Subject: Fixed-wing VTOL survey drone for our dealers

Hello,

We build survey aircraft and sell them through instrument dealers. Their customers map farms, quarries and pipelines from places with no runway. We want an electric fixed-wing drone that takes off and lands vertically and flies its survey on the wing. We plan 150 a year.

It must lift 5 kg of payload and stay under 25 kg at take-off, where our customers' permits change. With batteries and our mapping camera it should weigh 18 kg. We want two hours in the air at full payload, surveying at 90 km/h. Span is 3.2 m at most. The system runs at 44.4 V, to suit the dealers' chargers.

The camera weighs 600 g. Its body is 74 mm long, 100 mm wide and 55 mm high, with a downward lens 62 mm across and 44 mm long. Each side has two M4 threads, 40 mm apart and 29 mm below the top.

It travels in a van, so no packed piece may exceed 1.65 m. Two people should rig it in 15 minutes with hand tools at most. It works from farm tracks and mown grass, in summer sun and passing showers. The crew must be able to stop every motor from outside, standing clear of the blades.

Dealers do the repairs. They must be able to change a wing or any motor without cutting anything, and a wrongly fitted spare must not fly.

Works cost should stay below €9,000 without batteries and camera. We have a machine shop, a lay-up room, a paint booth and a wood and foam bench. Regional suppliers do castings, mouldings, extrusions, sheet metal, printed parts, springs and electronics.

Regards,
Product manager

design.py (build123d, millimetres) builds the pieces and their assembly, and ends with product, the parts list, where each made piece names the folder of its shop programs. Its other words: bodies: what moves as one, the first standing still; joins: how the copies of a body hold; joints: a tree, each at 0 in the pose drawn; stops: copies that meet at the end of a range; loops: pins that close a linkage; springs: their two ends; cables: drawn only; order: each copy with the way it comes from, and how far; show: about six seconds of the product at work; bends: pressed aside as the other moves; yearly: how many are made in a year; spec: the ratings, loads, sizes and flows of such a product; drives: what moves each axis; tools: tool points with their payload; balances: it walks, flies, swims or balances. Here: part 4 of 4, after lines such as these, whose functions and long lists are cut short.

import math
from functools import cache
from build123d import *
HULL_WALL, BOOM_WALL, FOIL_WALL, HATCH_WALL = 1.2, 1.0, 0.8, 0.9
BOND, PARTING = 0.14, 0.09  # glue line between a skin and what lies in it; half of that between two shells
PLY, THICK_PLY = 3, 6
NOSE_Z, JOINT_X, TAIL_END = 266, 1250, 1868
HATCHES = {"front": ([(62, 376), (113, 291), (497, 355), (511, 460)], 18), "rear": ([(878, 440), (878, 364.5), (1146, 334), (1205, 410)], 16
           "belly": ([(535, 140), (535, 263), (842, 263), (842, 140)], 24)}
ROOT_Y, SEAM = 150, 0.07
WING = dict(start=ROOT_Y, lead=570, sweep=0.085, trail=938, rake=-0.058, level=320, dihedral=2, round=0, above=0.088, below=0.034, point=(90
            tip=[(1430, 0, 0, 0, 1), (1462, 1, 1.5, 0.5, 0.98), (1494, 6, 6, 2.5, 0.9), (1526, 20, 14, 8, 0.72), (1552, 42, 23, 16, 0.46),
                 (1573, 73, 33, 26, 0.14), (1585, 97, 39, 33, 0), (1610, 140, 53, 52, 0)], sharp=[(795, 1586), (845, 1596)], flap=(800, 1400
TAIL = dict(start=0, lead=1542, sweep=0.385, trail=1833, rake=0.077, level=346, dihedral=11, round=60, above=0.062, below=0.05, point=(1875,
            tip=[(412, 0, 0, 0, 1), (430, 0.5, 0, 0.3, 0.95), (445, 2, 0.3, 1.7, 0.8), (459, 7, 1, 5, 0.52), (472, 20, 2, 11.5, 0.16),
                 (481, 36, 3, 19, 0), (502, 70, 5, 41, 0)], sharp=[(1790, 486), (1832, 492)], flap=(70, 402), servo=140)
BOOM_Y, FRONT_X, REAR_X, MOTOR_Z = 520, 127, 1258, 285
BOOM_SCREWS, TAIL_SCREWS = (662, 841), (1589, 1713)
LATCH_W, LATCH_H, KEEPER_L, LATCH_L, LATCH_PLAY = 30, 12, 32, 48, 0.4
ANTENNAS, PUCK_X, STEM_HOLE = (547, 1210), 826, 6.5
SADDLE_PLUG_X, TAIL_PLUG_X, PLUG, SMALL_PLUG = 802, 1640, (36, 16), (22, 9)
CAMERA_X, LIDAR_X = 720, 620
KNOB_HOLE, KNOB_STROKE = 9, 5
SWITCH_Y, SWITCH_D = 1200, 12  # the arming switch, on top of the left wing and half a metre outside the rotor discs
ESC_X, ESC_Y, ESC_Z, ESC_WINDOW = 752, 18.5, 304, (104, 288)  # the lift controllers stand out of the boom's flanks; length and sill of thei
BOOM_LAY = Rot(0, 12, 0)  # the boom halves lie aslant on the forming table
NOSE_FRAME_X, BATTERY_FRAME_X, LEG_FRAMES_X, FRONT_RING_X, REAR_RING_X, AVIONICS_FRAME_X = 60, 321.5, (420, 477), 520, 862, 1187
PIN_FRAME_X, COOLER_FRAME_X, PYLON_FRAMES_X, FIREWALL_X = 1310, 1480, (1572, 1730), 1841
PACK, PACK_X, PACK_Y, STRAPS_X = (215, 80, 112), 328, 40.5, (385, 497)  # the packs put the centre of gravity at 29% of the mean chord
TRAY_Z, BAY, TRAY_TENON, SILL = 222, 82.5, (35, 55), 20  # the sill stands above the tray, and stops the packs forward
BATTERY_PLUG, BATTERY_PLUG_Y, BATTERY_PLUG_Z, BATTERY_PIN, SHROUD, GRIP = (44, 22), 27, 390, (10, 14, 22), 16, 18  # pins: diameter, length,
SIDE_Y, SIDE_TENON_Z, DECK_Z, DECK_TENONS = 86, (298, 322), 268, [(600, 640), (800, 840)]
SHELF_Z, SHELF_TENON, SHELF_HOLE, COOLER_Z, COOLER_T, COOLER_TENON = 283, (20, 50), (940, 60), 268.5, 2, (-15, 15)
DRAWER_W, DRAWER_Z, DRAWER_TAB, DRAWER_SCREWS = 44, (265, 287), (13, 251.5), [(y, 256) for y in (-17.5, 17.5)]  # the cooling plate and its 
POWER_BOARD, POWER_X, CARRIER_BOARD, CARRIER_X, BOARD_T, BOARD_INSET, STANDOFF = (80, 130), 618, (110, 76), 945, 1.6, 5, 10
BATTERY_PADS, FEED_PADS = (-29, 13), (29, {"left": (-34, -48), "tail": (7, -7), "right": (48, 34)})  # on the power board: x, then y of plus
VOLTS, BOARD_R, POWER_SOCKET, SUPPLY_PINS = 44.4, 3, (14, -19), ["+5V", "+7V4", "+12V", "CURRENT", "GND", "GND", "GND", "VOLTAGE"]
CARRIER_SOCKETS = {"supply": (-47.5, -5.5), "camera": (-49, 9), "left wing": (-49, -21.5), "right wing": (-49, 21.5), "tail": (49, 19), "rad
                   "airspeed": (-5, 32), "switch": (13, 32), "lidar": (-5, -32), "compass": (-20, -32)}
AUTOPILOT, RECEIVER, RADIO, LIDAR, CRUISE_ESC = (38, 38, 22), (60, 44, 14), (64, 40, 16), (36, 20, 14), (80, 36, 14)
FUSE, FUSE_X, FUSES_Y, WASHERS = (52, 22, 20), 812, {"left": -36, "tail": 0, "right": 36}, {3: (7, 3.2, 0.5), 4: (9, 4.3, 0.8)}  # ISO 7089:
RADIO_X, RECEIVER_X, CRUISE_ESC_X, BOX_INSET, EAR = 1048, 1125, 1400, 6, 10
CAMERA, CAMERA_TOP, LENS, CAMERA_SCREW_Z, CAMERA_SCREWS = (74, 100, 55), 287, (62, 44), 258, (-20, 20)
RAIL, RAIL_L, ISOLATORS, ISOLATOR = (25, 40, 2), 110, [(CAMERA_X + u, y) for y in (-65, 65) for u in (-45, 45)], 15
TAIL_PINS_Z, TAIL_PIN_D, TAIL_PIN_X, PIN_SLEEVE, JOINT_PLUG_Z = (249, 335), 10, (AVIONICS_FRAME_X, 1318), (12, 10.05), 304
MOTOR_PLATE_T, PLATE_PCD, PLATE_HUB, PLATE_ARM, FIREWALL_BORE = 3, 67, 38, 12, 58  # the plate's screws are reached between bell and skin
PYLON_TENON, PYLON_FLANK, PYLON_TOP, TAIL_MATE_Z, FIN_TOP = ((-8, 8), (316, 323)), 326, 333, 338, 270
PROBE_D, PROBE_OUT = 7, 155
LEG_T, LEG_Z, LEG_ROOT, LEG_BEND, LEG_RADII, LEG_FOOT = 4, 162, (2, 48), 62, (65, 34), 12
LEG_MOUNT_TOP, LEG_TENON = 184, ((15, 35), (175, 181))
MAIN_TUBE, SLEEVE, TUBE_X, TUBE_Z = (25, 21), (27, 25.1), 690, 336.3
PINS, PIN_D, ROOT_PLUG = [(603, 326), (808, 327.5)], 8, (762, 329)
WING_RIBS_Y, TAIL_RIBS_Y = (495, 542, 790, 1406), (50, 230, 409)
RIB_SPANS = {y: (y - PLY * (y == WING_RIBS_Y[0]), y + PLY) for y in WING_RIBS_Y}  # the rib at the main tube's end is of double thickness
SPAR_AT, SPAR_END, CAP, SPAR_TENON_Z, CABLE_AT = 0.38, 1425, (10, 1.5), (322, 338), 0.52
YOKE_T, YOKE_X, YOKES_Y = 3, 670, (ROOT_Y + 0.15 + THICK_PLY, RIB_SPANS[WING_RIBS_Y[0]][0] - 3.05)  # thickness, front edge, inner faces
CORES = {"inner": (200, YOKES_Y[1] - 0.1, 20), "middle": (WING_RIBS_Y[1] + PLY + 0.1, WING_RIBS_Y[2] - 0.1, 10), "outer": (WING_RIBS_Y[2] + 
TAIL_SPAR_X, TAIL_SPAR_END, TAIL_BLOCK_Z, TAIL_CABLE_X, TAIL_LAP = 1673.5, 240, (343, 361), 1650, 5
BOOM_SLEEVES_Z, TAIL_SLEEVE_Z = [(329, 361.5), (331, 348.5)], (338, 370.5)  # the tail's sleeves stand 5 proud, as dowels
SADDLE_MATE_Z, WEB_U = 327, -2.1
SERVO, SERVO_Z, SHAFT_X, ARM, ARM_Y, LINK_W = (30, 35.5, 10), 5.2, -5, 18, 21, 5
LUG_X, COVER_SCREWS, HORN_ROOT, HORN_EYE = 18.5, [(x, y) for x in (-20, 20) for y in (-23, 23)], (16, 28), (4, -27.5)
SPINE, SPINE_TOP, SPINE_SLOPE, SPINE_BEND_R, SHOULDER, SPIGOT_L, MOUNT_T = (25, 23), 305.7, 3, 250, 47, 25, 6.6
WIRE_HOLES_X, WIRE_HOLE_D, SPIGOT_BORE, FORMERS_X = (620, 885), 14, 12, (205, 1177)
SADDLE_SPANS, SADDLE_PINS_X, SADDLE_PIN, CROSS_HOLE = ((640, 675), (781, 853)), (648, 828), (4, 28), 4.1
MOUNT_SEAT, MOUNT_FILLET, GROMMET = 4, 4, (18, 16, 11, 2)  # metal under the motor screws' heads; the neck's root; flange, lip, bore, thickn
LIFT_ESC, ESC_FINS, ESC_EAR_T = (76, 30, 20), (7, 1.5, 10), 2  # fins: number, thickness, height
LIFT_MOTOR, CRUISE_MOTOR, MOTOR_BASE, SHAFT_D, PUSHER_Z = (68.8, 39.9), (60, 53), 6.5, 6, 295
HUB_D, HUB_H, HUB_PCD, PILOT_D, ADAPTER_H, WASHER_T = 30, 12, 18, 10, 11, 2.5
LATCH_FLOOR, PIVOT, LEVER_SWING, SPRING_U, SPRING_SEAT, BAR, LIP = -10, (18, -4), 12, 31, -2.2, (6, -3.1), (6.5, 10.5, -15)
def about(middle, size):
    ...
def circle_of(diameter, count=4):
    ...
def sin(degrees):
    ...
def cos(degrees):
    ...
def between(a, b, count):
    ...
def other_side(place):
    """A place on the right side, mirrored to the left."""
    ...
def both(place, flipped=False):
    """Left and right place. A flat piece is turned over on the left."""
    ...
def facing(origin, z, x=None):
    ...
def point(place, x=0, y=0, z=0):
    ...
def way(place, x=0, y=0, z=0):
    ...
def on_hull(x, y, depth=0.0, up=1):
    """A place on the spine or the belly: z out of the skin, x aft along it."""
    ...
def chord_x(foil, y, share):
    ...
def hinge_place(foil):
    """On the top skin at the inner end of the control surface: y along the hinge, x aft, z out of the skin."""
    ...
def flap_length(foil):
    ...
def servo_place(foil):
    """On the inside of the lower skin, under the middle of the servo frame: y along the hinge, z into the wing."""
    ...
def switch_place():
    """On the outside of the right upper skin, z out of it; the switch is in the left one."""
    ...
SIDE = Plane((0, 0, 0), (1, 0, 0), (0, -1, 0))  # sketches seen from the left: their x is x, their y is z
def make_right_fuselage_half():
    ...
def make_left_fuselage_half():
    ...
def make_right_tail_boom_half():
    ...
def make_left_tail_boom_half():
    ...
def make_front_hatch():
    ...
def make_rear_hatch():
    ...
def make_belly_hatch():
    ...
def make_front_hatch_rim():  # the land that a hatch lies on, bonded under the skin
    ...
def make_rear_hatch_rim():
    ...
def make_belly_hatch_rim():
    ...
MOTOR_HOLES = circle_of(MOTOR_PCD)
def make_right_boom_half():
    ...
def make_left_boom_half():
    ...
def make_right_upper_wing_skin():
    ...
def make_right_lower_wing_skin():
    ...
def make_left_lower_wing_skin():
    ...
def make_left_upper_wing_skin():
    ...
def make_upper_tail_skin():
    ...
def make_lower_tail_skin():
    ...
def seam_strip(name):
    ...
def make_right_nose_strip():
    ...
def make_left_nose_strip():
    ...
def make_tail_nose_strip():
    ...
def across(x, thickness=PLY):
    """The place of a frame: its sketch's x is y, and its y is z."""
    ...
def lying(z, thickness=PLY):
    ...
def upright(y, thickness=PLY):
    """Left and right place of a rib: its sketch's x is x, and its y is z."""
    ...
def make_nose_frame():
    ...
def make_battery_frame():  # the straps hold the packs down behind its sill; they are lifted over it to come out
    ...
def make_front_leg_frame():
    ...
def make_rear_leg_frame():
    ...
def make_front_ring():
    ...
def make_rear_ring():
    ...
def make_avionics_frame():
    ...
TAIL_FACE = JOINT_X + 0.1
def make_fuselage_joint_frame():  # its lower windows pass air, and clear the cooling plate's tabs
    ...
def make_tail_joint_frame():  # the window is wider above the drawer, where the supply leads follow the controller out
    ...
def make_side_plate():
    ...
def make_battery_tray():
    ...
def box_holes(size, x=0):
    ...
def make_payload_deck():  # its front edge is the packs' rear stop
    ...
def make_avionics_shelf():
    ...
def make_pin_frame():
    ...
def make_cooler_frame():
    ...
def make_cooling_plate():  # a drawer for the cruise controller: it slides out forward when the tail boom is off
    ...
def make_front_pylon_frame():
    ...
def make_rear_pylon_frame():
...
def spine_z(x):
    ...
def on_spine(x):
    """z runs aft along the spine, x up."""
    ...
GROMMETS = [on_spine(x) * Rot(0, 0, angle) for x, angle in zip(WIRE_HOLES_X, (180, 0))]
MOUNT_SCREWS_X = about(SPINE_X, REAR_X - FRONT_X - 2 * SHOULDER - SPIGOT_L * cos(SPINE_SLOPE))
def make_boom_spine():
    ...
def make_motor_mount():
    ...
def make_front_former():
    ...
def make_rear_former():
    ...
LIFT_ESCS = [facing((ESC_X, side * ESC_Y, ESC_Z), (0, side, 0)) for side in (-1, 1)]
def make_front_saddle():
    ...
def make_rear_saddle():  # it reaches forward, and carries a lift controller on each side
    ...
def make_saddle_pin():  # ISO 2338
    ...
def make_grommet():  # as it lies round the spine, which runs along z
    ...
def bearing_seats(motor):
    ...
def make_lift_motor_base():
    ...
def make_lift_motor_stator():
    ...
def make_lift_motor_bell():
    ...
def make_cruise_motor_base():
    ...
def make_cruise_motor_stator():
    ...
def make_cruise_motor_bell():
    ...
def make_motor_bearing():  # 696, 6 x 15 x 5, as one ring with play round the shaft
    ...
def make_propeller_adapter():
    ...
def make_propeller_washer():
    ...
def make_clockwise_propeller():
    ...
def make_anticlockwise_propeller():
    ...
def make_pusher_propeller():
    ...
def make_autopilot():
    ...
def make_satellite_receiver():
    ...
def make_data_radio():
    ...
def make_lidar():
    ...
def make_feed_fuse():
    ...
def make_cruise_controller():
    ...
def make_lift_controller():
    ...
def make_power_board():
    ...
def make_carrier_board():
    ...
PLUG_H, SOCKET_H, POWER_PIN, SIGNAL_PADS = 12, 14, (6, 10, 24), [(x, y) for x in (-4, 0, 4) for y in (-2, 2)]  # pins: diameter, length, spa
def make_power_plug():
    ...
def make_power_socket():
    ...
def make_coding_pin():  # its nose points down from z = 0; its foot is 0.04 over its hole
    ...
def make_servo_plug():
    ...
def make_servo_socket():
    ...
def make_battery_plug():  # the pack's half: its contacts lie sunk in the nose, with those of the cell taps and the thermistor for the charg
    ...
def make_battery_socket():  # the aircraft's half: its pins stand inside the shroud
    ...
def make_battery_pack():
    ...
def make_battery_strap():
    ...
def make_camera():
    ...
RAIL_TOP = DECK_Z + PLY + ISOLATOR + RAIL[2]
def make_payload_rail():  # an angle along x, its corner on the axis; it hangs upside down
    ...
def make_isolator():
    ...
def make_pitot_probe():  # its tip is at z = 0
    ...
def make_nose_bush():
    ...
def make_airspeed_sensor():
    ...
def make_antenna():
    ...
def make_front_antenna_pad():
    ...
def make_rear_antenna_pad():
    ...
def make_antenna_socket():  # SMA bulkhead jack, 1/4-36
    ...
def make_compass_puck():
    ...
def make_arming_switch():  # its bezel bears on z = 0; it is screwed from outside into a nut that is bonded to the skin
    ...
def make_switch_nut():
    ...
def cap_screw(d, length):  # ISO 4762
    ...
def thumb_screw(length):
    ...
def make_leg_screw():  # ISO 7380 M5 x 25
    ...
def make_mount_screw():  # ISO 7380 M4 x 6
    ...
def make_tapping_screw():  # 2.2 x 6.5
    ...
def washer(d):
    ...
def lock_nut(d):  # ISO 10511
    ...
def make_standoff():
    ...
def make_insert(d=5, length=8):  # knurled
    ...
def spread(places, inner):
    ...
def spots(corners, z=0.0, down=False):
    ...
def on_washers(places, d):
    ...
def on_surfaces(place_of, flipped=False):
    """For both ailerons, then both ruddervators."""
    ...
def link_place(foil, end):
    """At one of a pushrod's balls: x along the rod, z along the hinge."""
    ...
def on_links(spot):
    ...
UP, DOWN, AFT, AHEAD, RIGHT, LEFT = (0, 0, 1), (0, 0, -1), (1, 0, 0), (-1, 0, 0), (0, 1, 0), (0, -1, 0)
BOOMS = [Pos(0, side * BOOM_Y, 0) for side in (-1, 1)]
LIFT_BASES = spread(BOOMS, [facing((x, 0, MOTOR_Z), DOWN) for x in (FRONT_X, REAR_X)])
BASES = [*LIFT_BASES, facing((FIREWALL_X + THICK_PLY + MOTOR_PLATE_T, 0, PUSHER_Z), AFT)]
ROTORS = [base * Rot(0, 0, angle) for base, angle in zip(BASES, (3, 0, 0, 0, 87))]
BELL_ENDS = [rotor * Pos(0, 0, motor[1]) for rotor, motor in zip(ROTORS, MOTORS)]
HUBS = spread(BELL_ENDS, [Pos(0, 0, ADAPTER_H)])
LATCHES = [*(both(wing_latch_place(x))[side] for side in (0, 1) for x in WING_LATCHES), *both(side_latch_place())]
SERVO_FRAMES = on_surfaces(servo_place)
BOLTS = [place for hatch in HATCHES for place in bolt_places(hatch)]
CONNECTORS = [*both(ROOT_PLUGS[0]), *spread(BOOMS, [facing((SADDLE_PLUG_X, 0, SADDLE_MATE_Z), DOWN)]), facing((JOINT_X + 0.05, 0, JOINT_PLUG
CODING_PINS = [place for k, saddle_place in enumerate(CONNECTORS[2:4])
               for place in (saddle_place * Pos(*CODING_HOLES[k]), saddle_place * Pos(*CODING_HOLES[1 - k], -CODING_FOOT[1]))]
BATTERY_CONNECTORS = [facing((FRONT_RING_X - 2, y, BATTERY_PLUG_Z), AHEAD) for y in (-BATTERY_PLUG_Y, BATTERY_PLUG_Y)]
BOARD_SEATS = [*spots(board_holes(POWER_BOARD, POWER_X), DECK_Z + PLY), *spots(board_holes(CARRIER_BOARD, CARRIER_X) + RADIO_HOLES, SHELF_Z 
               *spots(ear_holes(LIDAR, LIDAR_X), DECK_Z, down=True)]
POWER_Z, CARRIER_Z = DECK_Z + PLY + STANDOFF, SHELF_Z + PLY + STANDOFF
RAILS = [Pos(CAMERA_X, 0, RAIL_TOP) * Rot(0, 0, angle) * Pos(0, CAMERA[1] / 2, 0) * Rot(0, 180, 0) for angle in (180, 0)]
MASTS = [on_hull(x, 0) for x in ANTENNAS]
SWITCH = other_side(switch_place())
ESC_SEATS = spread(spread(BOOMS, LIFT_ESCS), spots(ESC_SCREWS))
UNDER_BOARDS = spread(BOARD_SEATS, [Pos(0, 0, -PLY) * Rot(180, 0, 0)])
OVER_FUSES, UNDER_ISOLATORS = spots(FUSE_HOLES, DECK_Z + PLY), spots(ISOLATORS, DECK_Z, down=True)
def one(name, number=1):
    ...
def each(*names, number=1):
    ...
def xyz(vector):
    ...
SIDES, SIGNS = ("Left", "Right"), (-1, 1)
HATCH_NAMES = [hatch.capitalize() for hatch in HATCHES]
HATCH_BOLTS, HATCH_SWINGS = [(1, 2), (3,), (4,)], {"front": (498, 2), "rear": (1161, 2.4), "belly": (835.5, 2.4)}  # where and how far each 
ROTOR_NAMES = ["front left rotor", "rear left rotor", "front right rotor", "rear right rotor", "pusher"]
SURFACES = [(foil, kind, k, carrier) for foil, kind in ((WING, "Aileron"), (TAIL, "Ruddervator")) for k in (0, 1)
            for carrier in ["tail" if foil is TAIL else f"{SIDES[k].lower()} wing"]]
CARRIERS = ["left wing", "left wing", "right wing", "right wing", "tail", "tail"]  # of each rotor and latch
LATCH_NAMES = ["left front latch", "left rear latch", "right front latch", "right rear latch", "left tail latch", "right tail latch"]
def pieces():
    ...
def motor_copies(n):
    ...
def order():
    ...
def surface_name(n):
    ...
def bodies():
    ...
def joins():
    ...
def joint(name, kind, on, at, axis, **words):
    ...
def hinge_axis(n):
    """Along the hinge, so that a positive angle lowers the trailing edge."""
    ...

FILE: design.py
def joints():
    # Two latches hold each wing and the tail boom; the first of each pair is named
    released = lambda n: {name: LEVER_SWING for name in LATCH_NAMES[n:n + 2]}
    found = [joint(name, "slide", "fuselage", at, axis, range=[0, way_off], comes_out=True, after=released(n), holds_by=each("Latch lever", "Latch keeper", number=n + 1))
             for name, at, axis, way_off, n in (("left wing", (TUBE_X, -ROOT_Y, TUBE_Z), LEFT, 360, 0), ("right wing", (TUBE_X, ROOT_Y, TUBE_Z), RIGHT, 360, 2),
                                                ("tail", (JOINT_X, 0, TAIL_PINS_Z[1]), AFT, 70, 4))]
    found += [joint(name, "hinge", CARRIERS[n], BASES[n].position, way(BASES[n], z=-1 if n in (1, 2) else 1)) for n, name in enumerate(ROTOR_NAMES)]
    for n, (foil, kind, k, carrier) in enumerate(SURFACES):
        name, swing, axis = surface_name(n), 20 if foil is WING else 25, hinge_axis(n)
        found += [joint(name, "hinge", carrier, both(hinge_place(foil))[k].position, axis, range=[-swing, swing], flexes=one(f"{kind} hinge", k + 1)),
                  joint(f"{name} servo", "hinge", carrier, point(SERVO_FRAMES[n], SHAFT_X, 0, SERVO_Z), axis),
                  joint(f"{name} rod", "hinge", f"{name} servo", both(link_place(foil, 0))[k].position, axis)]
    found += [joint(name, "hinge", CARRIERS[n], point(LATCHES[n], PIVOT[0], 0, PIVOT[1]), way(LATCHES[n], y=1), range=[0, LEVER_SWING]) for n, name in enumerate(LATCH_NAMES)]
    for n, hatch in enumerate(HATCHES):
        found.append(joint(f"{hatch} hatch", "slide", "fuselage", catch_place(hatch).position, DOWN if hatch == "belly" else UP, range=[0, 160], comes_out=True,
                           after={f"hatch bolt {m}": KNOB_STROKE for m in HATCH_BOLTS[n]}, holds_by=[one("Bolt pin", HATCH_BOLTS[n][0]), one("Bolt strike", HATCH_BOLTS[n][0])]))
        found += [joint(f"hatch bolt {m}", "slide", f"{hatch} hatch", (BOLTS[m - 1] * BOLT_AXIS).position, way(BOLTS[m - 1], x=-1), range=[0, KNOB_STROKE],
                        holds_by=each("Bolt case", "Bolt pin", number=m)) for m in HATCH_BOLTS[n]]
    return found


def drives():
    """A lift motor of 150 rpm/V and 0.1 ohm gives 3.2 N m at 50 A. Full throttle on 44.4 V settles there: 39.3 V of back-EMF at 5,900 rpm, and 11.4 kgf, of which hover takes half.
    The cruise motor gives 3.2 N m at 60 A. A servo's linkage gears it down 1.55 to 1."""
    rotors = [{"joint": name, "by": motor_copies(n)[1:3], "rated": 1.8, "peak": 3.2, "speed": 6 * (5900 if n < 4 else 7000)} for n, name in enumerate(ROTOR_NAMES)]
    return rotors + [{"joint": surface_name(n), "by": each("Servo case", "Servo arm", number=n + 1), "rated": 0.6, "peak": 1.6, "speed": 280} for n in range(len(SURFACES))]


def show():
    surfaces = lambda *angles: dict(zip(map(surface_name, range(4)), angles))
    rotors = lambda lift, push: dict(zip(ROTOR_NAMES, [lift] * 4 + [push]))
    return [{"move": surfaces(20, -20, 25, -25), "seconds": 0.6}, {"move": surfaces(-20, 20, -25, 25), "seconds": 0.8}, {"move": surfaces(0, 0, 0, 0), "seconds": 0.5},
            {"move": rotors(1080, 0), "seconds": 1.6, "steady": True}, {"move": rotors(1800, 720), "seconds": 1.2, "steady": True},
            {"move": {"pusher": 1800, **surfaces(12, -12, -15, -15)}, "seconds": 1.2, "steady": True}, {"move": {"pusher": 2160, **surfaces(0, 0, 0, 0)}, "seconds": 0.5, "steady": True}]


# ---------------------------------------------------------------- cables
# Main rail, 44.4 V: 70 A in hover, 130 A in transition, 260 A for 3 s with all five motors at full throttle, then 150 A at most. Wires have ETFE insulation.
#   Each pack (its own 150 A fuse) > its keyed plug; the two sockets lie in series (6 AWG) > shunts on the power board.
#   Each wing feed (10 AWG, 35 A in hover, 100 A peak) > 70 A fuse > root connector > saddle connector > two 60 A controllers (12 AWG) > three phases (12 AWG, 50 A peak) to each lift motor.
#   Tail feed (10 AWG, 60 A peak) > 70 A fuse > tail connector > 100 A controller > three phases (12 AWG) to the cruise motor.
#   The controllers limit the motor current, to 55 A for lift and 60 A for cruise. The three supplies below are taken off ahead of the feed fuses, each by a fuse of its own.
#   The phases have bullet plugs of 4, 5 and 6 mm, which all close in one order only: at the lift controllers' windows, and at the cruise motor, whose slack comes out with its plate; they are drawn unbroken
# 5 V, 3 A, from the power board: autopilot, receiver, compass puck, lidar and airspeed sensor, each on a socket of the carrier board.
# 7.4 V, 5 A, from the power board: four servos, through the carrier board's wing and tail sockets, with their pulse lines and the five throttle lines.
#   The tail's socket feeds two servos, so it has seven ways: two 2 A contacts and two cores for each pole.
# 12 V, 3 A, from the power board: camera and data radio, on five-way sockets of the carrier board, which no four-way plug of a 5 V unit fits.
# The arming switch, by the left root connector's sixth contact, enables the throttle lines' buffer on the carrier board; open, it stops all five motors. Either battery plug cuts everything.
AWG = {6: 7.5, 10: 4.5, 12: 3.5}  # over the insulation
LUG_Z = 319.5  # where the controllers' leads leave the saddle's plug
RED, BLACK, GREY, PULSE = "#b02020 rubber", "black rubber", "#808488 rubber", "white rubber"


def cable(d, finish, body, *points, side=1, shift=0):
    """Through these points, smoothly; side -1 mirrors it to the left."""
    points = [Vector(p.X, side * p.Y + shift, p.Z) for p in map(Vector, points)]
    runs = [(q - p).normalized() for p, q in zip(points, points[1:])]
    return {"d": d, "finish": finish, "through": [[body, xyz(p), xyz((a + b).normalized())] for p, a, b in zip(points, runs[:1] + runs, runs + runs[-1:])]}


def rib_hole(foil, y, share, aft=0.0, up=0.0):
    x = chord_x(foil, y, share)
    return x + aft, y + PLY / 2, mid_height(foil, x, y) + up


def servo_lead(foil, body, side, *way_there):
    """Three cores side by side: ground, 7.4 V and pulse."""
    points = [*map(Vector, way_there), *(point(servo_place(foil), 6, v, w) for v, w in ((-34, 13), (-20, 13), (-10, SERVO_Z + SERVO[2] / 2)))]
    return [cable(1.2, finish, body, *(p + Vector(k, k, k) * 0.8 for p in points), side=side) for k, finish in ((-1, BLACK), (0, RED), (1, PULSE))]


def fuselage_cables():
    top, pads, feed, sockets = TRAY_Z + PLY + PACK[2], POWER_Z + BOARD_T, POWER_X + FEED_PADS[0], CARRIER_Z + BOARD_T + 3
    (x, y), root, ring = BATTERY_PADS, ROOT_Y - SOCKET_H, REAR_RING_X + PLY / 2
    plugged = lambda name, u=0, v=0, w=0: (CARRIER_X + CARRIER_SOCKETS[name][0] + u, CARRIER_SOCKETS[name][1] + v, sockets + w)
    wire = lambda d, finish, *points, **words: cable(d, finish, "fuselage", *points, **words)
    ahead, behind, (near, far), level = FRONT_RING_X - 2 - SHROUD - GRIP, FRONT_RING_X - 2 + SHROUD, about(BATTERY_PLUG_Y, BATTERY_PIN[2]), BATTERY_PLUG_Z
    found = [wire(AWG[6], BLACK, *((behind + u, v, level) for u, v in ((0, -near), (22, -near - 6), (46, 0), (22, near + 6), (0, near))))]  # the series link
    for side, finish in ((1, RED), (-1, BLACK)):
        found.append(wire(AWG[6], finish, (behind, far, level), (behind + 16, far, level), (POWER_X + x - 4, 28, 362), (POWER_X + x, y, 310), (POWER_X + x, y, pads), side=side))
        for d, colour, v in ((AWG[6], RED, BATTERY_PIN[2] / 2), (AWG[6], BLACK, -BATTERY_PIN[2] / 2), (4, GREY, 0)):  # a pack's leads, and its cell taps and thermistor
            found.append(wire(d, colour, (PACK_X + 18, side * PACK_Y + v, top), (PACK_X + 21, side * PACK_Y + v, top + 14), (PACK_X + 56, side * (PACK_Y - 6) + v, level - 8),
                              (ahead - 30, side * BATTERY_PLUG_Y + v, level), (ahead, side * BATTERY_PLUG_Y + v, level)))
    (inlet, outlet), low = about(FUSE_X, FUSE[0]), DECK_Z - FUSE[2] / 2 - 2
    to_tail = [(outlet + 15, 2, 290), (ring, 10, 311), (890, 28, 324), (950, 48, 328), (1120, 30, 320), (AVIONICS_FRAME_X, 28, 309)]
    tail_socket = lambda v: [(JOINT_X - SOCKET_H - 8, v, JOINT_PLUG_Z), (JOINT_X - SOCKET_H, v, JOINT_PLUG_Z)]
    to_root = lambda u: [(u, SIDE_Y, 320), (u, root - 14, ROOT_PLUG[1]), (u, root, ROOT_PLUG[1])]
    for name, side in (("left", -1), ("tail", 1), ("right", 1)):
        (plus, minus), v = (side * at for at in FEED_PADS[1][name]), side * FUSES_Y[name]
        rising = lambda at: [(feed, at, pads), (feed + 1, at, pads + 8), (feed + 24, at, 305)]
        out = [(outlet, v, low), (outlet + 10, v, low + 4), (outlet + 14, v, low + 16)]
        down = [(inlet - 36, v, 302), (inlet - 19, v, 284), (inlet - 14, v, low + 6), (inlet, v, low)]
        if name == "tail":  # its minus is tied to its plus all the way, round the fuse too, so that the pair leaves the compass alone
            beside = lambda points: [(u, w - AWG[10] - 0.3, z) for u, w, z in points]
            past_fuse = [(inlet - 13, -9, low + 9), (inlet + 2, -14, low - 2), (outlet - 4, -14, low - 2), (outlet + 10, -10, low + 5), (outlet + 14, -6, low + 18)]
            onward, back = [*to_tail, *tail_socket(12)], [*beside(down[:2]), *past_fuse, *beside(to_tail[:-1]), (AVIONICS_FRAME_X, 20, 309), (1210, -4, 310), *tail_socket(-12)]
        else:
            onward = [(outlet + 4, v + 2, 292), (800, v + 8, 302), (778, 62, 312), *to_root(ROOT_PLUG[0] + 12)]
            back = [(ROOT_PLUG[0] - 46, minus + 6, 310), *to_root(ROOT_PLUG[0] - 12)]
        found += [wire(AWG[10], RED, *rising(plus), *down, side=side),
                  wire(AWG[10], RED, *out, *onward, side=side), wire(AWG[10], BLACK, *rising(minus), *back, side=side)]
    for side in SIGNS:
        found += [wire(3.5, GREY, plugged("right wing"), plugged("right wing", -3, 1, 10), (ring, 44, 318), (790, 58, 330), (764, SIDE_Y, 332), (ROOT_PLUG[0], root - 14, ROOT_PLUG[1]),
                       (ROOT_PLUG[0], root, ROOT_PLUG[1]), side=side),
                  wire(3, "clear", (76, 3, 297), (82, 3, 297), (94, 3, 283), (78, 1.5, NOSE_Z), (NOSE_FRAME_X + 8, 1.5, NOSE_Z), side=side)]  # pitot and static hose
    under = [(ring, 42, 252), (925, 56, 262), (SHELF_HOLE[0], SHELF_HOLE[1], SHELF_Z), (SHELF_HOLE[0], 54, 303), plugged("airspeed", 0, 6, 11), plugged("airspeed")]
    supply = POWER_X + POWER_SOCKET[0], POWER_SOCKET[1]
    aerial = RECEIVER_X + RECEIVER[0] / 2 + 7, CARRIER_Z + RECEIVER[2] / 2
    return found + [
        wire(4, GREY, (*supply, pads + 3), (supply[0] + 4, supply[1], pads + 17), (feed + 24, -20, 303), (800, -24, 304), (ring, -10, 310), plugged("supply", -5, 0, 13), plugged("supply")),
        wire(3.5, GREY, plugged("tail"), plugged("tail", 5, 1, 10), (1030, 30, 312), (1120, 36, 311), (AVIONICS_FRAME_X, 10, 304), (1222, 0, JOINT_PLUG_Z), (JOINT_X - SOCKET_H, 0, JOINT_PLUG_Z)),
        wire(2.5, GREY, plugged("radio"), plugged("radio", 6, 0, 8), (RADIO_X - RADIO[0] / 2 - 6, 0, 306), (RADIO_X - RADIO[0] / 2, 0, 304)),
        wire(2.5, GREY, plugged("receiver"), plugged("receiver", 5, -1, 8), (1016, -27, 307), (1078, -26, 305), (RECEIVER_X - RECEIVER[0] / 2, -16, 303)),
        wire(2.5, GREY, (66, 12, 297), (72, 22, 294), (130, 20, 240), (BATTERY_FRAME_X, 0, 202), (LEG_FRAMES_X[0], 0, 202), (FRONT_RING_X, 4, 202), (660, 66, 236), (790, 66, 242), *under),
        wire(2.5, GREY, (LIDAR_X + LIDAR[0] / 2, 0, 251), (LIDAR_X + 30, 10, 251), (664, 74, 250), (790, 74, 250), *under, side=-1),
        wire(3.5, GREY, (CAMERA_X + 20, 30, CAMERA_TOP), (CAMERA_X + 24, 30, CAMERA_TOP + 9), (780, 30, 300), (ring, 12, 305), plugged("camera", -5, 0, 9), plugged("camera")),
        wire(2.5, GREY, point(on_hull(PUCK_X, 0), z=-6), (PUCK_X, 0, 388), (ring, -20, 352), plugged("compass", -6, 0, 18), plugged("compass")),
        wire(2, GREY, plugged("switch"), plugged("switch", -2, 2, 14), (925, 20, 330), (ring, -48, 328), (790, -62, 338), (765, -SIDE_Y, 336), (ROOT_PLUG[0], 14 - root, ROOT_PLUG[1] + 4),
             (ROOT_PLUG[0], -root, ROOT_PLUG[1] + 4)),
        wire(1.8, BLACK, (aerial[0], 12, aerial[1]), (aerial[0] + 8, 12, aerial[1] + 1), (AVIONICS_FRAME_X + 4, 14, 312), (1204, 13, 334), point(MASTS[1], y=3, z=-15), point(MASTS[1], z=-10)),
        wire(1.8, BLACK, (aerial[0], -12, aerial[1]), (aerial[0] + 6, -12, aerial[1] + 1), (1174, -22, 308), (1150, -36, 318), (960, -42, 334), (ring, -36, 350), (600, -8, 400),
             point(MASTS[0], z=-18), point(MASTS[0], z=-10))]


def wing_cables(k):
    body, side, back, top = f"{SIDES[k].lower()} wing", SIGNS[k], ROOT_Y + PLUG_H + 0.05, SADDLE_MATE_Z + SOCKET_H
    groove = (*between(CORES["inner"][0], WING_RIBS_Y[0], 8), *between(*WING_RIBS_Y[1:3], 5))
    found = servo_lead(WING, body, side, (ROOT_PLUG[0], back, ROOT_PLUG[1] - 3), *(rib_hole(WING, y, CABLE_AT, 0, -4 if y < BOOM_Y else -2) for y in groove))
    if k == 0:  # two cores to the arming switch
        found.append(cable(2, GREY, body, (ROOT_PLUG[0] - 4, back, ROOT_PLUG[1] - 3), *(rib_hole(WING, y, CABLE_AT, -3, -4 if y < BOOM_Y else -2) for y in groove),
                           *(point(servo_place(WING), -12, v, 16) for v in (-24, 20)), *(rib_hole(WING, y, CABLE_AT, 0, -2) for y in (WING["servo"] + 44, SWITCH_Y - 24)),
                           point(switch_place(), y=-5, z=-14), side=side))
    for d, finish, u, rise in ((AWG[10], RED, 1, 0), (AWG[10], BLACK, -1, 0), (3, GREY, 0, 3)):
        found.append(cable(d, finish, body, (ROOT_PLUG[0] + 12 * u, back, ROOT_PLUG[1] + rise), *(rib_hole(WING, y, CABLE_AT, 3.5 * u, rise + 1) for y in groove if y < BOOM_Y),
                           (779 + 2 * u, BOOM_Y - 5 - 4 * u, top + 4), (SADDLE_PLUG_X + 12 * u, BOOM_Y - 5 * u, top + 2.6), side=side))
    boom = lambda d, finish, *points, flank: cable(d, finish, body, *points, side=flank, shift=side * BOOM_Y)
    flank, (front, rear) = ESC_Y + 2.5, about(ESC_X, LIFT_ESC[0])
    for sign in SIGNS:
        for d, finish, x, z, out in ((AWG[12], RED, 814, 313, 0), (AWG[12], BLACK, 803, 317, 0), (1.5, GREY, 808, 317, 3)):  # one wide bend from the plug's flank to the controller
            r = flank + out - PLUG[1] / 2
            bend = [(x - r * (1 - cos(a)), PLUG[1] / 2 + r * sin(a), LUG_Z + (z - LUG_Z) * a / 90) for a in between(0, 90, 5)]
            found.append(boom(d, finish, *bend, *[(rear, flank + out, z)] * (x - r > rear), flank=sign))
    for sign, run, start, screw_x, hole, motor in ((1, -1, [(front, flank + 0.5, ESC_Z + 9), (front - 14, flank + 0.5, ESC_Z + 9)], BOOM_SCREWS[0], WIRE_HOLES_X[0], FRONT_X),
                                                   (-1, 1, [(rear, flank + 5, ESC_Z - 6), (rear + 7, flank + 4.5, ESC_Z - 5), (rear + 17, flank - 2.5, ESC_Z + 1)], BOOM_SCREWS[1], WIRE_HOLES_X[1], REAR_X)):
        inside = lambda x, y=0, up=0: (x, y, spine_z(x) + up)
        to_mount = [*start, inside(screw_x - 12 * run, 17.5, 7), inside(screw_x + 8 * run, 17.5, 7), inside(hole - 13 * run, 17.2, 1), inside(hole - 4 * run, 16.4), inside(hole, 12),
                    inside(hole + 4 * run, 6.5), inside(hole + 16 * run, 1), inside(hole + 60 * run)]
        to_motor = [inside(motor - 80 * run), inside(motor - 42 * run, 0, 1), (motor - 32 * run, 0, MOTOR_Z - 4.6), (motor - 23 * run, 0, MOTOR_Z - 3.5)]
        found += [boom(AWG[12], BLACK, *((u, v, w + phase) for u, v, w in to_mount), *((u, v + phase, w) for u, v, w in to_motor), flank=sign) for phase in (-3.55, 0, 3.55)]
    return found


def tail_cables():
    back, (front, rear), level = JOINT_X + PLUG_H + 0.05, about(CRUISE_ESC_X, CRUISE_ESC[0]), COOLER_Z + 7
    found = [cable(d, finish, "tail", (back, y, JOINT_PLUG_Z), (back + 14, y, JOINT_PLUG_Z + 6), (back + 32, 2.5 * y, 322), (PIN_FRAME_X, 2.4 * y, 300),
                   (front - 30, 2.6 * y, level + 8), (front - 14, 1.3 * y, level + 1), (front, y, level))
             for d, finish, y in ((AWG[10], RED, 12), (AWG[10], BLACK, -12), (1.5, GREY, 5))]  # with slack to draw the controller out
    # One turn of slack lets the motor come out to its bullet plugs; parted there, the phases follow the drawer out forward
    slack = [(PYLON_FRAMES_X[1] + 25 + a / 6, 22 * cos(a), 22 * sin(a)) for a in range(0, 361, 45)]
    for phase in (-3.6, 0, 3.6):
        run = [(rear, phase, level + 1), (rear + 14, phase, level + 3), (COOLER_FRAME_X, 2 + phase, 290), (PYLON_FRAMES_X[0], 10 + phase, 292), (PYLON_FRAMES_X[1], 16 + phase, 288)]
        found.append(cable(AWG[12], BLACK, "tail", *run, *((x, y * (1 + phase / 22), PUSHER_Z + z * (1 + phase / 22)) for x, y, z in slack),
                           *((FIREWALL_X + u, y, PUSHER_Z + phase) for u, y in ((-4, 25.5), (8, 25.5), (13, 24)))))
    found += [cable(1.2, finish, "tail", (back, 0, JOINT_PLUG_Z + 3), (PIN_FRAME_X, 0, 308), (COOLER_FRAME_X, -4, 304), (PYLON_FRAMES_X[0], -4, 300), (TAIL_PLUG_X - 16, 0, 301),
                    (TAIL_PLUG_X, 0, 316), (TAIL_PLUG_X, 0, TAIL_MATE_Z - 8), shift=1.3 * k - 2) for k, finish in enumerate((BLACK, RED, PULSE, PULSE))]
    spar = (TAIL_SPAR_X, 100, mid_height(TAIL, TAIL_SPAR_X, 100))
    for side in SIGNS:
        found += servo_lead(TAIL, "tail", side, (TAIL_PLUG_X + 4, 2, TAIL_MATE_Z + 8), (TAIL_PLUG_X + 5, 4, 351), (TAIL_CABLE_X - 2, 14, 353.5), rib_hole(TAIL, TAIL_RIBS_Y[0], 0.32),
                            (TAIL_SPAR_X - 16, 90, spar[2] - 2), spar, (1712, 100, spar[2] + 1))
    return found


def cables():
    return fuselage_cables() + wing_cables(0) + wing_cables(1) + tail_cables()


if __name__ == "__main__":
    assembly = Compound(children=[
        Location() * make_left_fuselage_half(),  # Left fuselage half-1
        Location() * make_right_fuselage_half(),  # Right fuselage half-1
        across(NOSE_FRAME_X) * make_nose_frame(),  # Nose frame-1
        across(BATTERY_FRAME_X, THICK_PLY) * make_battery_frame(),  # Battery frame-1
        across(LEG_FRAMES_X[0]) * make_front_leg_frame(),  # Front leg frame-1
        across(LEG_FRAMES_X[1]) * make_rear_leg_frame(),  # Rear leg frame-1
        across(FRONT_RING_X) * make_front_ring(),  # Front ring-1
        across(REAR_RING_X) * make_rear_ring(),  # Rear ring-1
        across(AVIONICS_FRAME_X, THICK_PLY) * make_avionics_frame(),  # Avionics frame-1
        across(JOINT_X - THICK_PLY, THICK_PLY) * make_fuselage_joint_frame(),  # Fuselage joint frame-1
        Location() * seam_strip("Nose keel strip"),  # Nose keel strip-1
        Location() * seam_strip("Bay keel strip"),  # Bay keel strip-1
        Location() * seam_strip("Aft keel strip"),  # Aft keel strip-1
        Location() * seam_strip("Spine strip"),  # Spine strip-1
        *[facing((0, 0, z), AFT) * make_tail_pin_sleeve() for z in TAIL_PINS_Z],  # Tail pin sleeve
        *[place * make_side_plate() for place in upright(SIDE_Y)],  # Side plate
        lying(TRAY_Z) * make_battery_tray(),  # Battery tray-1
        lying(DECK_Z) * make_payload_deck(),  # Payload deck-1
        lying(SHELF_Z) * make_avionics_shelf(),  # Avionics shelf-1
        facing((TUBE_X, 0, TUBE_Z), RIGHT) * make_centre_sleeve(),  # Centre sleeve-1
        facing((TUBE_X, 0, TUBE_Z), RIGHT) * make_main_tube(),  # Main tube-1
        *[place * make_root_rib() for y in (ROOT_Y - THICK_PLY, ROOT_Y + 0.1) for place in upright(y, THICK_PLY)],  # Root rib
        Location() * make_leg_mount(),  # Leg mount-1
        Location() * make_leg_pad(),  # Leg pad-1
        Location() * make_left_leg(),  # Left leg-1
        Location() * make_right_leg(),  # Right leg-1
        *[place * make_leg_screw() for place in spots(LEG_SCREWS, LEG_Z - LEG_T, down=True)],  # Leg screw
        *[place * make_insert() for place in spots(LEG_SCREWS, LEG_MOUNT_TOP)],  # Leg insert
        facing((-PROBE_OUT, 0, NOSE_Z), AFT) * make_pitot_probe(),  # Pitot probe-1
        facing((-PARTING, 0, NOSE_Z), AHEAD) * make_nose_bush(),  # Nose bush-1
        facing((NOSE_FRAME_X + PLY, 0, 297), AFT) * make_airspeed_sensor(),  # Airspeed sensor-1
        MASTS[0] * make_front_antenna_pad(),  # Front antenna pad-1
        MASTS[1] * make_rear_antenna_pad(),  # Rear antenna pad-1
        *[place * make_antenna_socket() for place in MASTS],  # Antenna socket
        *[place * Pos(0, 0, 0.1) * make_antenna() for place in MASTS],  # Antenna
        on_hull(PUCK_X, 0, -0.1) * make_compass_puck(),  # Compass puck-1

        Location() * make_front_hatch(),  # Front hatch-1
        Location() * make_rear_hatch(),  # Rear hatch-1
        Location() * make_belly_hatch(),  # Belly hatch-1
        Location() * make_front_hatch_rim(),  # Front hatch rim-1
        Location() * make_rear_hatch_rim(),  # Rear hatch rim-1
        Location() * make_belly_hatch_rim(),  # Belly hatch rim-1
        Location() * make_front_gasket(),  # Front gasket-1
        Location() * make_rear_gasket(),  # Rear gasket-1
        Location() * make_belly_gasket(),  # Belly gasket-1
        *[catch_place(hatch) * make_hatch_catch() for hatch in HATCHES],  # Hatch catch
        *[place * make_bolt_strike() for place in BOLTS],  # Bolt strike
        *[place * make_bolt_case() for place in BOLTS],  # Bolt case
        *[place * make_bolt_pin() for place in BOLTS],  # Bolt pin

        *[Pos(PACK_X, y, TRAY_Z + PLY) * make_battery_pack() for y in (-PACK_Y, PACK_Y)],  # Battery pack
        *[Pos(x, 0, TRAY_Z + PLY) * make_battery_strap() for x in STRAPS_X],  # Battery strap
        *[place * make_battery_socket() for place in BATTERY_CONNECTORS],  # Battery socket
        *[place * make_battery_plug() for place in BATTERY_CONNECTORS],  # Battery plug
        *[facing((FUSE_X, y, DECK_Z), DOWN) * make_feed_fuse() for y in FUSES_Y.values()],  # Feed fuse
        *[place * washer(3) for place in OVER_FUSES],  # Fuse washer
        *[place * cap_screw(3, 8) for place in on_washers(OVER_FUSES, 3)],  # Fuse screw
        Pos(POWER_X, 0, POWER_Z) * make_power_board(),  # Power board-1
        Pos(CARRIER_X, 0, CARRIER_Z) * make_carrier_board(),  # Carrier board-1
        *[place * make_standoff() for place in BOARD_SEATS],  # Standoff
        *[place * Pos(0, 0, STANDOFF + BOARD_T) * cap_screw(3, 6) for place in BOARD_SEATS],  # Board screw
        *[place * washer(3) for place in UNDER_BOARDS],  # Standoff washer
        *[place * cap_screw(3, 8) for place in on_washers(UNDER_BOARDS, 3)],  # Standoff screw
        Pos(CARRIER_X, 0, CARRIER_Z + BOARD_T) * make_autopilot(),  # Autopilot-1
        *[place * cap_screw(3, 6) for place in spots(box_holes(AUTOPILOT, CARRIER_X), CARRIER_Z, down=True)],  # Autopilot screw
        Pos(RECEIVER_X, 0, CARRIER_Z) * make_satellite_receiver(),  # Satellite receiver-1
        Pos(RADIO_X, 0, CARRIER_Z) * make_data_radio(),  # Data radio-1
        facing((LIDAR_X, 0, DECK_Z - STANDOFF), DOWN) * make_lidar(),  # Lidar-1
        *[place * make_isolator() for place in spots(ISOLATORS, DECK_Z + PLY)],  # Isolator
        *[place * washer(4) for place in UNDER_ISOLATORS],  # Isolator washer
        *[place * lock_nut(4) for place in on_washers(UNDER_ISOLATORS, 4)],  # Isolator nut
        *[place * make_payload_rail() for place in RAILS],  # Payload rail
        *[place * lock_nut(4) for place in spots(ISOLATORS, RAIL_TOP)],  # Rail nut
        Pos(CAMERA_X, 0, CAMERA_TOP) * make_camera(),  # Camera-1
        *[place * cap_screw(4, 8) for place in spread(RAILS, [Pos(u, RAIL[2], RAIL_TOP - CAMERA_SCREW_Z) * ALONG_Y for u in CAMERA_SCREWS])],  # Camera screw
        *[place * make_power_socket() for place in CONNECTORS],  # Power socket
        *[place * make_power_plug() for place in CONNECTORS],  # Power plug
        *[place * make_coding_pin() for place in CODING_PINS],  # Coding pin

        *[place * make_latch_keeper() for place in LATCHES],  # Latch keeper
        *[place * make_latch_housing() for place in LATCHES],  # Latch housing
        *[place * make_latch_lever() for place in LATCHES],  # Latch lever
        *[place * Pos(PIVOT[0], -LATCH_W / 2, PIVOT[1]) * ALONG_Y * make_latch_pin() for place in LATCHES],  # Latch pin
        *[place * Pos(SPRING_U, 0, LATCH_FLOOR) * make_latch_spring() for place in LATCHES],  # Latch spring

        Location() * make_left_upper_wing_skin(),  # Left upper wing skin-1
        Location() * make_right_upper_wing_skin(),  # Right upper wing skin-1
        Location() * make_left_lower_wing_skin(),  # Left lower wing skin-1
        Location() * make_right_lower_wing_skin(),  # Right lower wing skin-1
        *[place * make_wing_spar() for place in both(spar_place(), flipped=True)],  # Wing spar
        *[both(cap_place(side))[k] * make_spar_cap() for k in (0, 1) for side in (1, -1)],  # Spar cap
        *[place * make_inner_boom_rib() for place in upright(RIB_SPANS[WING_RIBS_Y[0]][0], THICK_PLY)],  # Inner boom rib
        *[place * make_outer_boom_rib() for place in upright(WING_RIBS_Y[1])],  # Outer boom rib
        *[place * make_aileron_rib() for place in upright(WING_RIBS_Y[2])],  # Aileron rib
        *[place * make_wing_tip_rib() for place in upright(WING_RIBS_Y[3])],  # Wing tip rib
        *[place * make_root_yoke() for place in upright(YOKES_Y[0], YOKE_T)],  # Root yoke
        *[place * make_boom_yoke() for place in upright(YOKES_Y[1], YOKE_T)],  # Boom yoke
        Location() * make_left_inner_front_core(),  # Left inner front core-1
        Location() * make_right_inner_front_core(),  # Right inner front core-1
        Location() * make_left_inner_rear_core(),  # Left inner rear core-1
        Location() * make_right_inner_rear_core(),  # Right inner rear core-1
        Location() * make_left_middle_front_core(),  # Left middle front core-1
        Location() * make_right_middle_front_core(),  # Right middle front core-1
        Location() * make_left_middle_rear_core(),  # Left middle rear core-1
        Location() * make_right_middle_rear_core(),  # Right middle rear core-1
        Location() * make_left_outer_front_core(),  # Left outer front core-1
        Location() * make_right_outer_front_core(),  # Right outer front core-1
        Location() * make_left_outer_rear_core(),  # Left outer rear core-1
        Location() * make_right_outer_rear_core(),  # Right outer rear core-1
        Location() * make_left_nose_strip(),  # Left nose strip-1
        Location() * make_right_nose_strip(),  # Right nose strip-1
        SWITCH * make_arming_switch(),  # Arming switch-1
        SWITCH * Pos(0, 0, -FOIL_WALL - 3.25) * make_switch_nut(),  # Switch nut-1
        *[place * make_aileron_web() for place in both(web_place(WING), flipped=True)],  # Aileron web

        *[place * make_wing_sleeve() for place in both(facing((TUBE_X, 0, TUBE_Z), RIGHT))],  # Wing sleeve
        *[both(facing((x, ROOT_Y + 0.1 + THICK_PLY, z), LEFT))[k] * make_incidence_pin() for k in (0, 1) for x, z in PINS],  # Incidence pin
        *[place * make_front_hard_point() for place in BOOMS],  # Front hard point
        *[place * make_rear_hard_point() for place in BOOMS],  # Rear hard point
        *[place * Pos(BOOM_SCREWS[0], 0, BOOM_SLEEVES_Z[0][0]) * make_long_crush_sleeve() for place in BOOMS],  # Long crush sleeve
        *[place * Pos(BOOM_SCREWS[1], 0, BOOM_SLEEVES_Z[1][0]) * make_short_crush_sleeve() for place in BOOMS],  # Short crush sleeve
        *[place * Pos(BOOM_SCREWS[0], 0, BOOM_SLEEVES_Z[0][1]) * thumb_screw(40) for place in BOOMS],  # Long boom screw
        *[place * Pos(BOOM_SCREWS[1], 0, BOOM_SLEEVES_Z[1][1]) * thumb_screw(25) for place in BOOMS],  # Short boom screw

        *[place * make_aileron_plate() for place in both(hinge_place(WING) * Pos(0, 0, -FOIL_WALL / 2), flipped=True)],  # Aileron plate
        other_side(hinge_place(WING)) * make_left_aileron_tray(),  # Left aileron tray-1
        hinge_place(WING) * make_right_aileron_tray(),  # Right aileron tray-1
        *[place * make_aileron_hinge() for place in both(hinge_place(WING) * Pos(0, flap_length(WING) / 2, 0))],  # Aileron hinge
        *[place * make_ruddervator_plate() for place in both(hinge_place(TAIL) * Pos(0, 0, -FOIL_WALL / 2), flipped=True)],  # Ruddervator plate
        other_side(hinge_place(TAIL)) * make_left_ruddervator_tray(),  # Left ruddervator tray-1
        hinge_place(TAIL) * make_right_ruddervator_tray(),  # Right ruddervator tray-1
        *[place * make_ruddervator_hinge() for place in both(hinge_place(TAIL) * Pos(0, flap_length(TAIL) / 2, 0))],  # Ruddervator hinge
        *[place * make_control_horn() for place in on_surfaces(lambda foil: hinge_place(foil) * Pos(0, horn_v(foil), 0))],  # Control horn
        *[place * make_servo_frame() for place in SERVO_FRAMES],  # Servo frame
        *[place * make_servo_case() for place in on_surfaces(lambda foil: servo_place(foil) * Pos(0, 0, SERVO_Z), True)],  # Servo case
        *[place * Pos(SHAFT_X, 0, SERVO_Z) * Rot(0, 0, 180 * (k % 2 == 0)) * make_servo_arm() for k, place in enumerate(SERVO_FRAMES)],  # Servo arm
        *[place * make_tapping_screw() for place in spread(SERVO_FRAMES, spots([(-LUG_X, 0), (LUG_X, 0)], SERVO_Z - 1, down=True))],  # Servo screw
        *[place * make_servo_cover() for place in on_surfaces(lambda foil: servo_place(foil) * Pos(0, 0, -FOIL_WALL / 2), True)],  # Servo cover
        *[place * make_tapping_screw() for place in spread(SERVO_FRAMES, spots(COVER_SCREWS, -FOIL_WALL, down=True))],  # Cover screw
        *[place * make_aileron_pushrod() for place in both(link_place(WING, 0))],  # Aileron pushrod
        *[place * make_ruddervator_pushrod() for place in both(link_place(TAIL, 0))],  # Ruddervator pushrod
        *[place * make_link_ball() for place in on_links(Location())[:4]],  # Aileron link ball
        *[place * make_link_ball() for place in on_links(Location())[4:]],  # Ruddervator link ball
        *[place * cap_screw(2, 12) for place in on_links(Pos(0, 0, LINK_W / 2))],  # Link screw
        *[place * lock_nut(2) for place in on_links(Pos(0, 0, -LINK_W / 2 - PLY) * Rot(180, 0, 0))],  # Link nut

        *[place * Pos(0, -PARTING, 0) * BOOM_LAY.inverse() * make_left_boom_half() for place in BOOMS],  # Left boom half
        *[place * Pos(0, PARTING, 0) * BOOM_LAY.inverse() * make_right_boom_half() for place in BOOMS],  # Right boom half
        *[place * make_boom_spine() for place in BOOMS],  # Boom spine
        *[place * across(FORMERS_X[0]) * make_front_former() for place in BOOMS],  # Front former
        *[place * across(FORMERS_X[1]) * make_rear_former() for place in BOOMS],  # Rear former
        *[place * make_front_saddle() for place in BOOMS],  # Front saddle
        *[place * make_rear_saddle() for place in BOOMS],  # Rear saddle
        *[place * make_insert() for place in spread(BOOMS, [Pos(x, 0, z[0]) for x, z in zip(BOOM_SCREWS, BOOM_SLEEVES_Z)])],  # Saddle insert
        *[place * make_grommet() for place in spread(BOOMS, GROMMETS)],  # Grommet
        *[place * seam_strip("Front keel strip") for place in BOOMS],  # Front keel strip
        *[place * seam_strip("Middle keel strip") for place in BOOMS],  # Middle keel strip
        *[place * seam_strip("Rear keel strip") for place in BOOMS],  # Rear keel strip
        *[place * seam_strip("Front crown strip") for place in BOOMS],  # Front crown strip
        *[place * seam_strip("Rear crown strip") for place in BOOMS],  # Rear crown strip
        *[place * make_saddle_pin() for place in spread(BOOMS, [on_spine(x) * ALONG_Y * Pos(0, 0, -SADDLE_PIN[1] / 2) for x in SADDLE_PINS_X])],  # Saddle pin
        *[place * make_mount_screw() for place in spread(BOOMS, [facing((x, side * SPINE[0] / 2, spine_z(x)), (0, side, 0)) for side in SIGNS for x in MOUNT_SCREWS_X])],  # Mount screw
        *[place * make_insert(3, 4) for place in ESC_SEATS],  # Controller insert
        *[place * Pos(0, 0, ESC_EAR_T) * cap_screw(3, 6) for place in ESC_SEATS],  # Lift controller screw
        *[place * make_lift_controller() for place in spread(BOOMS, LIFT_ESCS)],  # Lift controller
        *[place * make_motor_mount() for place in spread(BOOMS, [Pos(FRONT_X, 0, MOTOR_Z), Pos(REAR_X, 0, MOTOR_Z) * Rot(0, 0, 180)])],  # Motor mount
        *[place * make_lift_motor_base() for place in LIFT_BASES],  # Lift motor base
        *[place * make_lift_motor_stator() for place in LIFT_BASES],  # Lift motor stator
        *[place * make_motor_bearing() for place in spread(LIFT_BASES, [Pos(0, 0, z) for z in bearing_seats(LIFT_MOTOR)])],  # Lift motor bearing
        *[place * make_lift_motor_bell() for place in ROTORS[:4]],  # Lift motor bell
        *[place * cap_screw(4, 10) for place in spread(LIFT_BASES, spots(MOTOR_HOLES, -MOUNT_SEAT, down=True))],  # Lift motor screw
        *[place * make_propeller_adapter() for place in BELL_ENDS],  # Propeller adapter
        *[HUBS[k] * make_clockwise_propeller() for k in (0, 3)],  # Clockwise propeller
        *[HUBS[k] * make_anticlockwise_propeller() for k in (1, 2)],  # Anticlockwise propeller
        *[place * lying(HUB_H, WASHER_T) * make_propeller_washer() for place in HUBS],  # Propeller washer
        *[place * cap_screw(3, 30) for place in spread(HUBS, spots(circle_of(HUB_PCD), HUB_H + WASHER_T))],  # Propeller screw

        Location() * make_left_tail_boom_half(),  # Left tail boom half-1
        Location() * make_right_tail_boom_half(),  # Right tail boom half-1
        across(TAIL_FACE, THICK_PLY) * make_tail_joint_frame(),  # Tail joint frame-1
        across(PIN_FRAME_X, THICK_PLY) * make_pin_frame(),  # Pin frame-1
        across(COOLER_FRAME_X) * make_cooler_frame(),  # Cooler frame-1
        across(PYLON_FRAMES_X[0]) * make_front_pylon_frame(),  # Front pylon frame-1
        across(PYLON_FRAMES_X[1]) * make_rear_pylon_frame(),  # Rear pylon frame-1
        across(FIREWALL_X, THICK_PLY) * make_firewall(),  # Firewall-1
        Location() * seam_strip("Tail keel strip"),  # Tail keel strip-1
        Location() * seam_strip("Tail spine strip"),  # Tail spine strip-1
        *[facing((0, 0, z), AFT) * make_tail_pin() for z in TAIL_PINS_Z],  # Tail pin
        SIDE.location * make_fin_core(),  # Fin core-1
        Location() * make_fin_shoe(),  # Fin shoe-1
        Location() * make_pylon_block(),  # Pylon block-1
        *[Pos(x, 0, TAIL_SLEEVE_Z[0]) * make_insert() for x in TAIL_SCREWS],  # Pylon insert
        Pos(TAIL_PLUG_X, 0, TAIL_MATE_Z) * make_servo_socket(),  # Servo socket-1
        Location() * make_cooling_plate(),  # Cooling plate-1
        *[facing((TAIL_FACE, y, z), AHEAD) * make_insert(4, 6) for y, z in DRAWER_SCREWS],  # Drawer insert
        *[facing((TAIL_FACE - COOLER_T, y, z), AHEAD) * cap_screw(4, 8) for y, z in DRAWER_SCREWS],  # Drawer screw
        Pos(CRUISE_ESC_X, 0, COOLER_Z + COOLER_T) * make_cruise_controller(),  # Cruise controller-1
        *[place * cap_screw(3, 6) for place in spots(box_holes(CRUISE_ESC, CRUISE_ESC_X), COOLER_Z, down=True)],  # Controller screw
        BASES[4] * make_cruise_motor_base(),  # Cruise motor base-1
        BASES[4] * make_cruise_motor_stator(),  # Cruise motor stator-1
        *[BASES[4] * Pos(0, 0, z) * make_motor_bearing() for z in bearing_seats(CRUISE_MOTOR)],  # Cruise motor bearing
        ROTORS[4] * make_cruise_motor_bell(),  # Cruise motor bell-1
        BASES[4] * Pos(0, 0, -MOTOR_PLATE_T / 2) * make_motor_plate(),  # Motor plate-1
        *[place * cap_screw(4, 8) for place in spread(BASES[4:], spots(MOTOR_HOLES, -MOTOR_PLATE_T, down=True))],  # Cruise motor screw
        *[place * cap_screw(3, 8) for place in spread(BASES[4:], spots(PLATE_SCREWS))],  # Motor plate screw
        HUBS[4] * make_pusher_propeller(),  # Pusher propeller-1

        Location() * make_upper_tail_skin(),  # Upper tail skin-1
        Location() * make_lower_tail_skin(),  # Lower tail skin-1
        Location() * make_tail_nose_strip(),  # Tail nose strip-1
        across(TAIL_SPAR_X - THICK_PLY / 2, THICK_PLY) * make_tail_spar(),  # Tail spar-1
        *[place * make_inner_tail_rib() for place in upright(TAIL_RIBS_Y[0])],  # Inner tail rib
        *[place * make_middle_tail_rib() for place in upright(TAIL_RIBS_Y[1])],  # Middle tail rib
        *[place * make_tail_tip_rib() for place in upright(TAIL_RIBS_Y[2])],  # Tail tip rib
        *[place * make_ruddervator_web() for place in both(web_place(TAIL), flipped=True)],  # Ruddervator web
        Location() * make_tail_block(),  # Tail block-1
        Pos(TAIL_PLUG_X, 0, TAIL_MATE_Z) * make_servo_plug(),  # Servo plug-1
        *[Pos(x, 0, TAIL_SLEEVE_Z[0]) * make_tail_crush_sleeve() for x in TAIL_SCREWS],  # Tail crush sleeve
        *[Pos(x, 0, TAIL_SLEEVE_Z[1]) * thumb_screw(40) for x in TAIL_SCREWS],  # Tail screw
    ])

product = {
    "name": "Fixed-wing VTOL survey drone", "yearly": 150, "balances": True,
    "pieces": pieces(), "bodies": bodies(), "joins": joins(), "joints": joints(), "drives": drives(),
    "loops": [{"between": [f"{surface_name(n)} rod", surface_name(n)], "at": xyz(both(link_place(foil, 1))[k].position), "axis": xyz(hinge_axis(n))} for n, (foil, _, k, _) in enumerate(SURFACES)],
    "stops": [{"joint": name, "at": angle, "between": each("Latch lever", "Latch housing", number=n + 1)} for n, name in enumerate(LATCH_NAMES) for angle in (0, LEVER_SWING)],
    "springs": [{"copy": one("Latch spring", n + 1), "from": [CARRIERS[n], xyz(point(place, SPRING_U, 0, LATCH_FLOOR))], "to": [LATCH_NAMES[n], xyz(point(place, SPRING_U, 0, SPRING_SEAT))]}
                for n, place in enumerate(LATCHES)],
    "bends": [[one("Hatch catch", n + 1), f"{name} hatch rim-1"] for n, name in enumerate(HATCH_NAMES)],
    "tools": [{"on": "Payload deck-1", "at": [CAMERA_X, 0, DECK_Z], "payload_kg": 5}],
    "cables": cables(), "order": order(),
    "show": show(),
    "spec": {"grams": 18100, "volts": VOLTS, "size": [None, 3200, None]}}
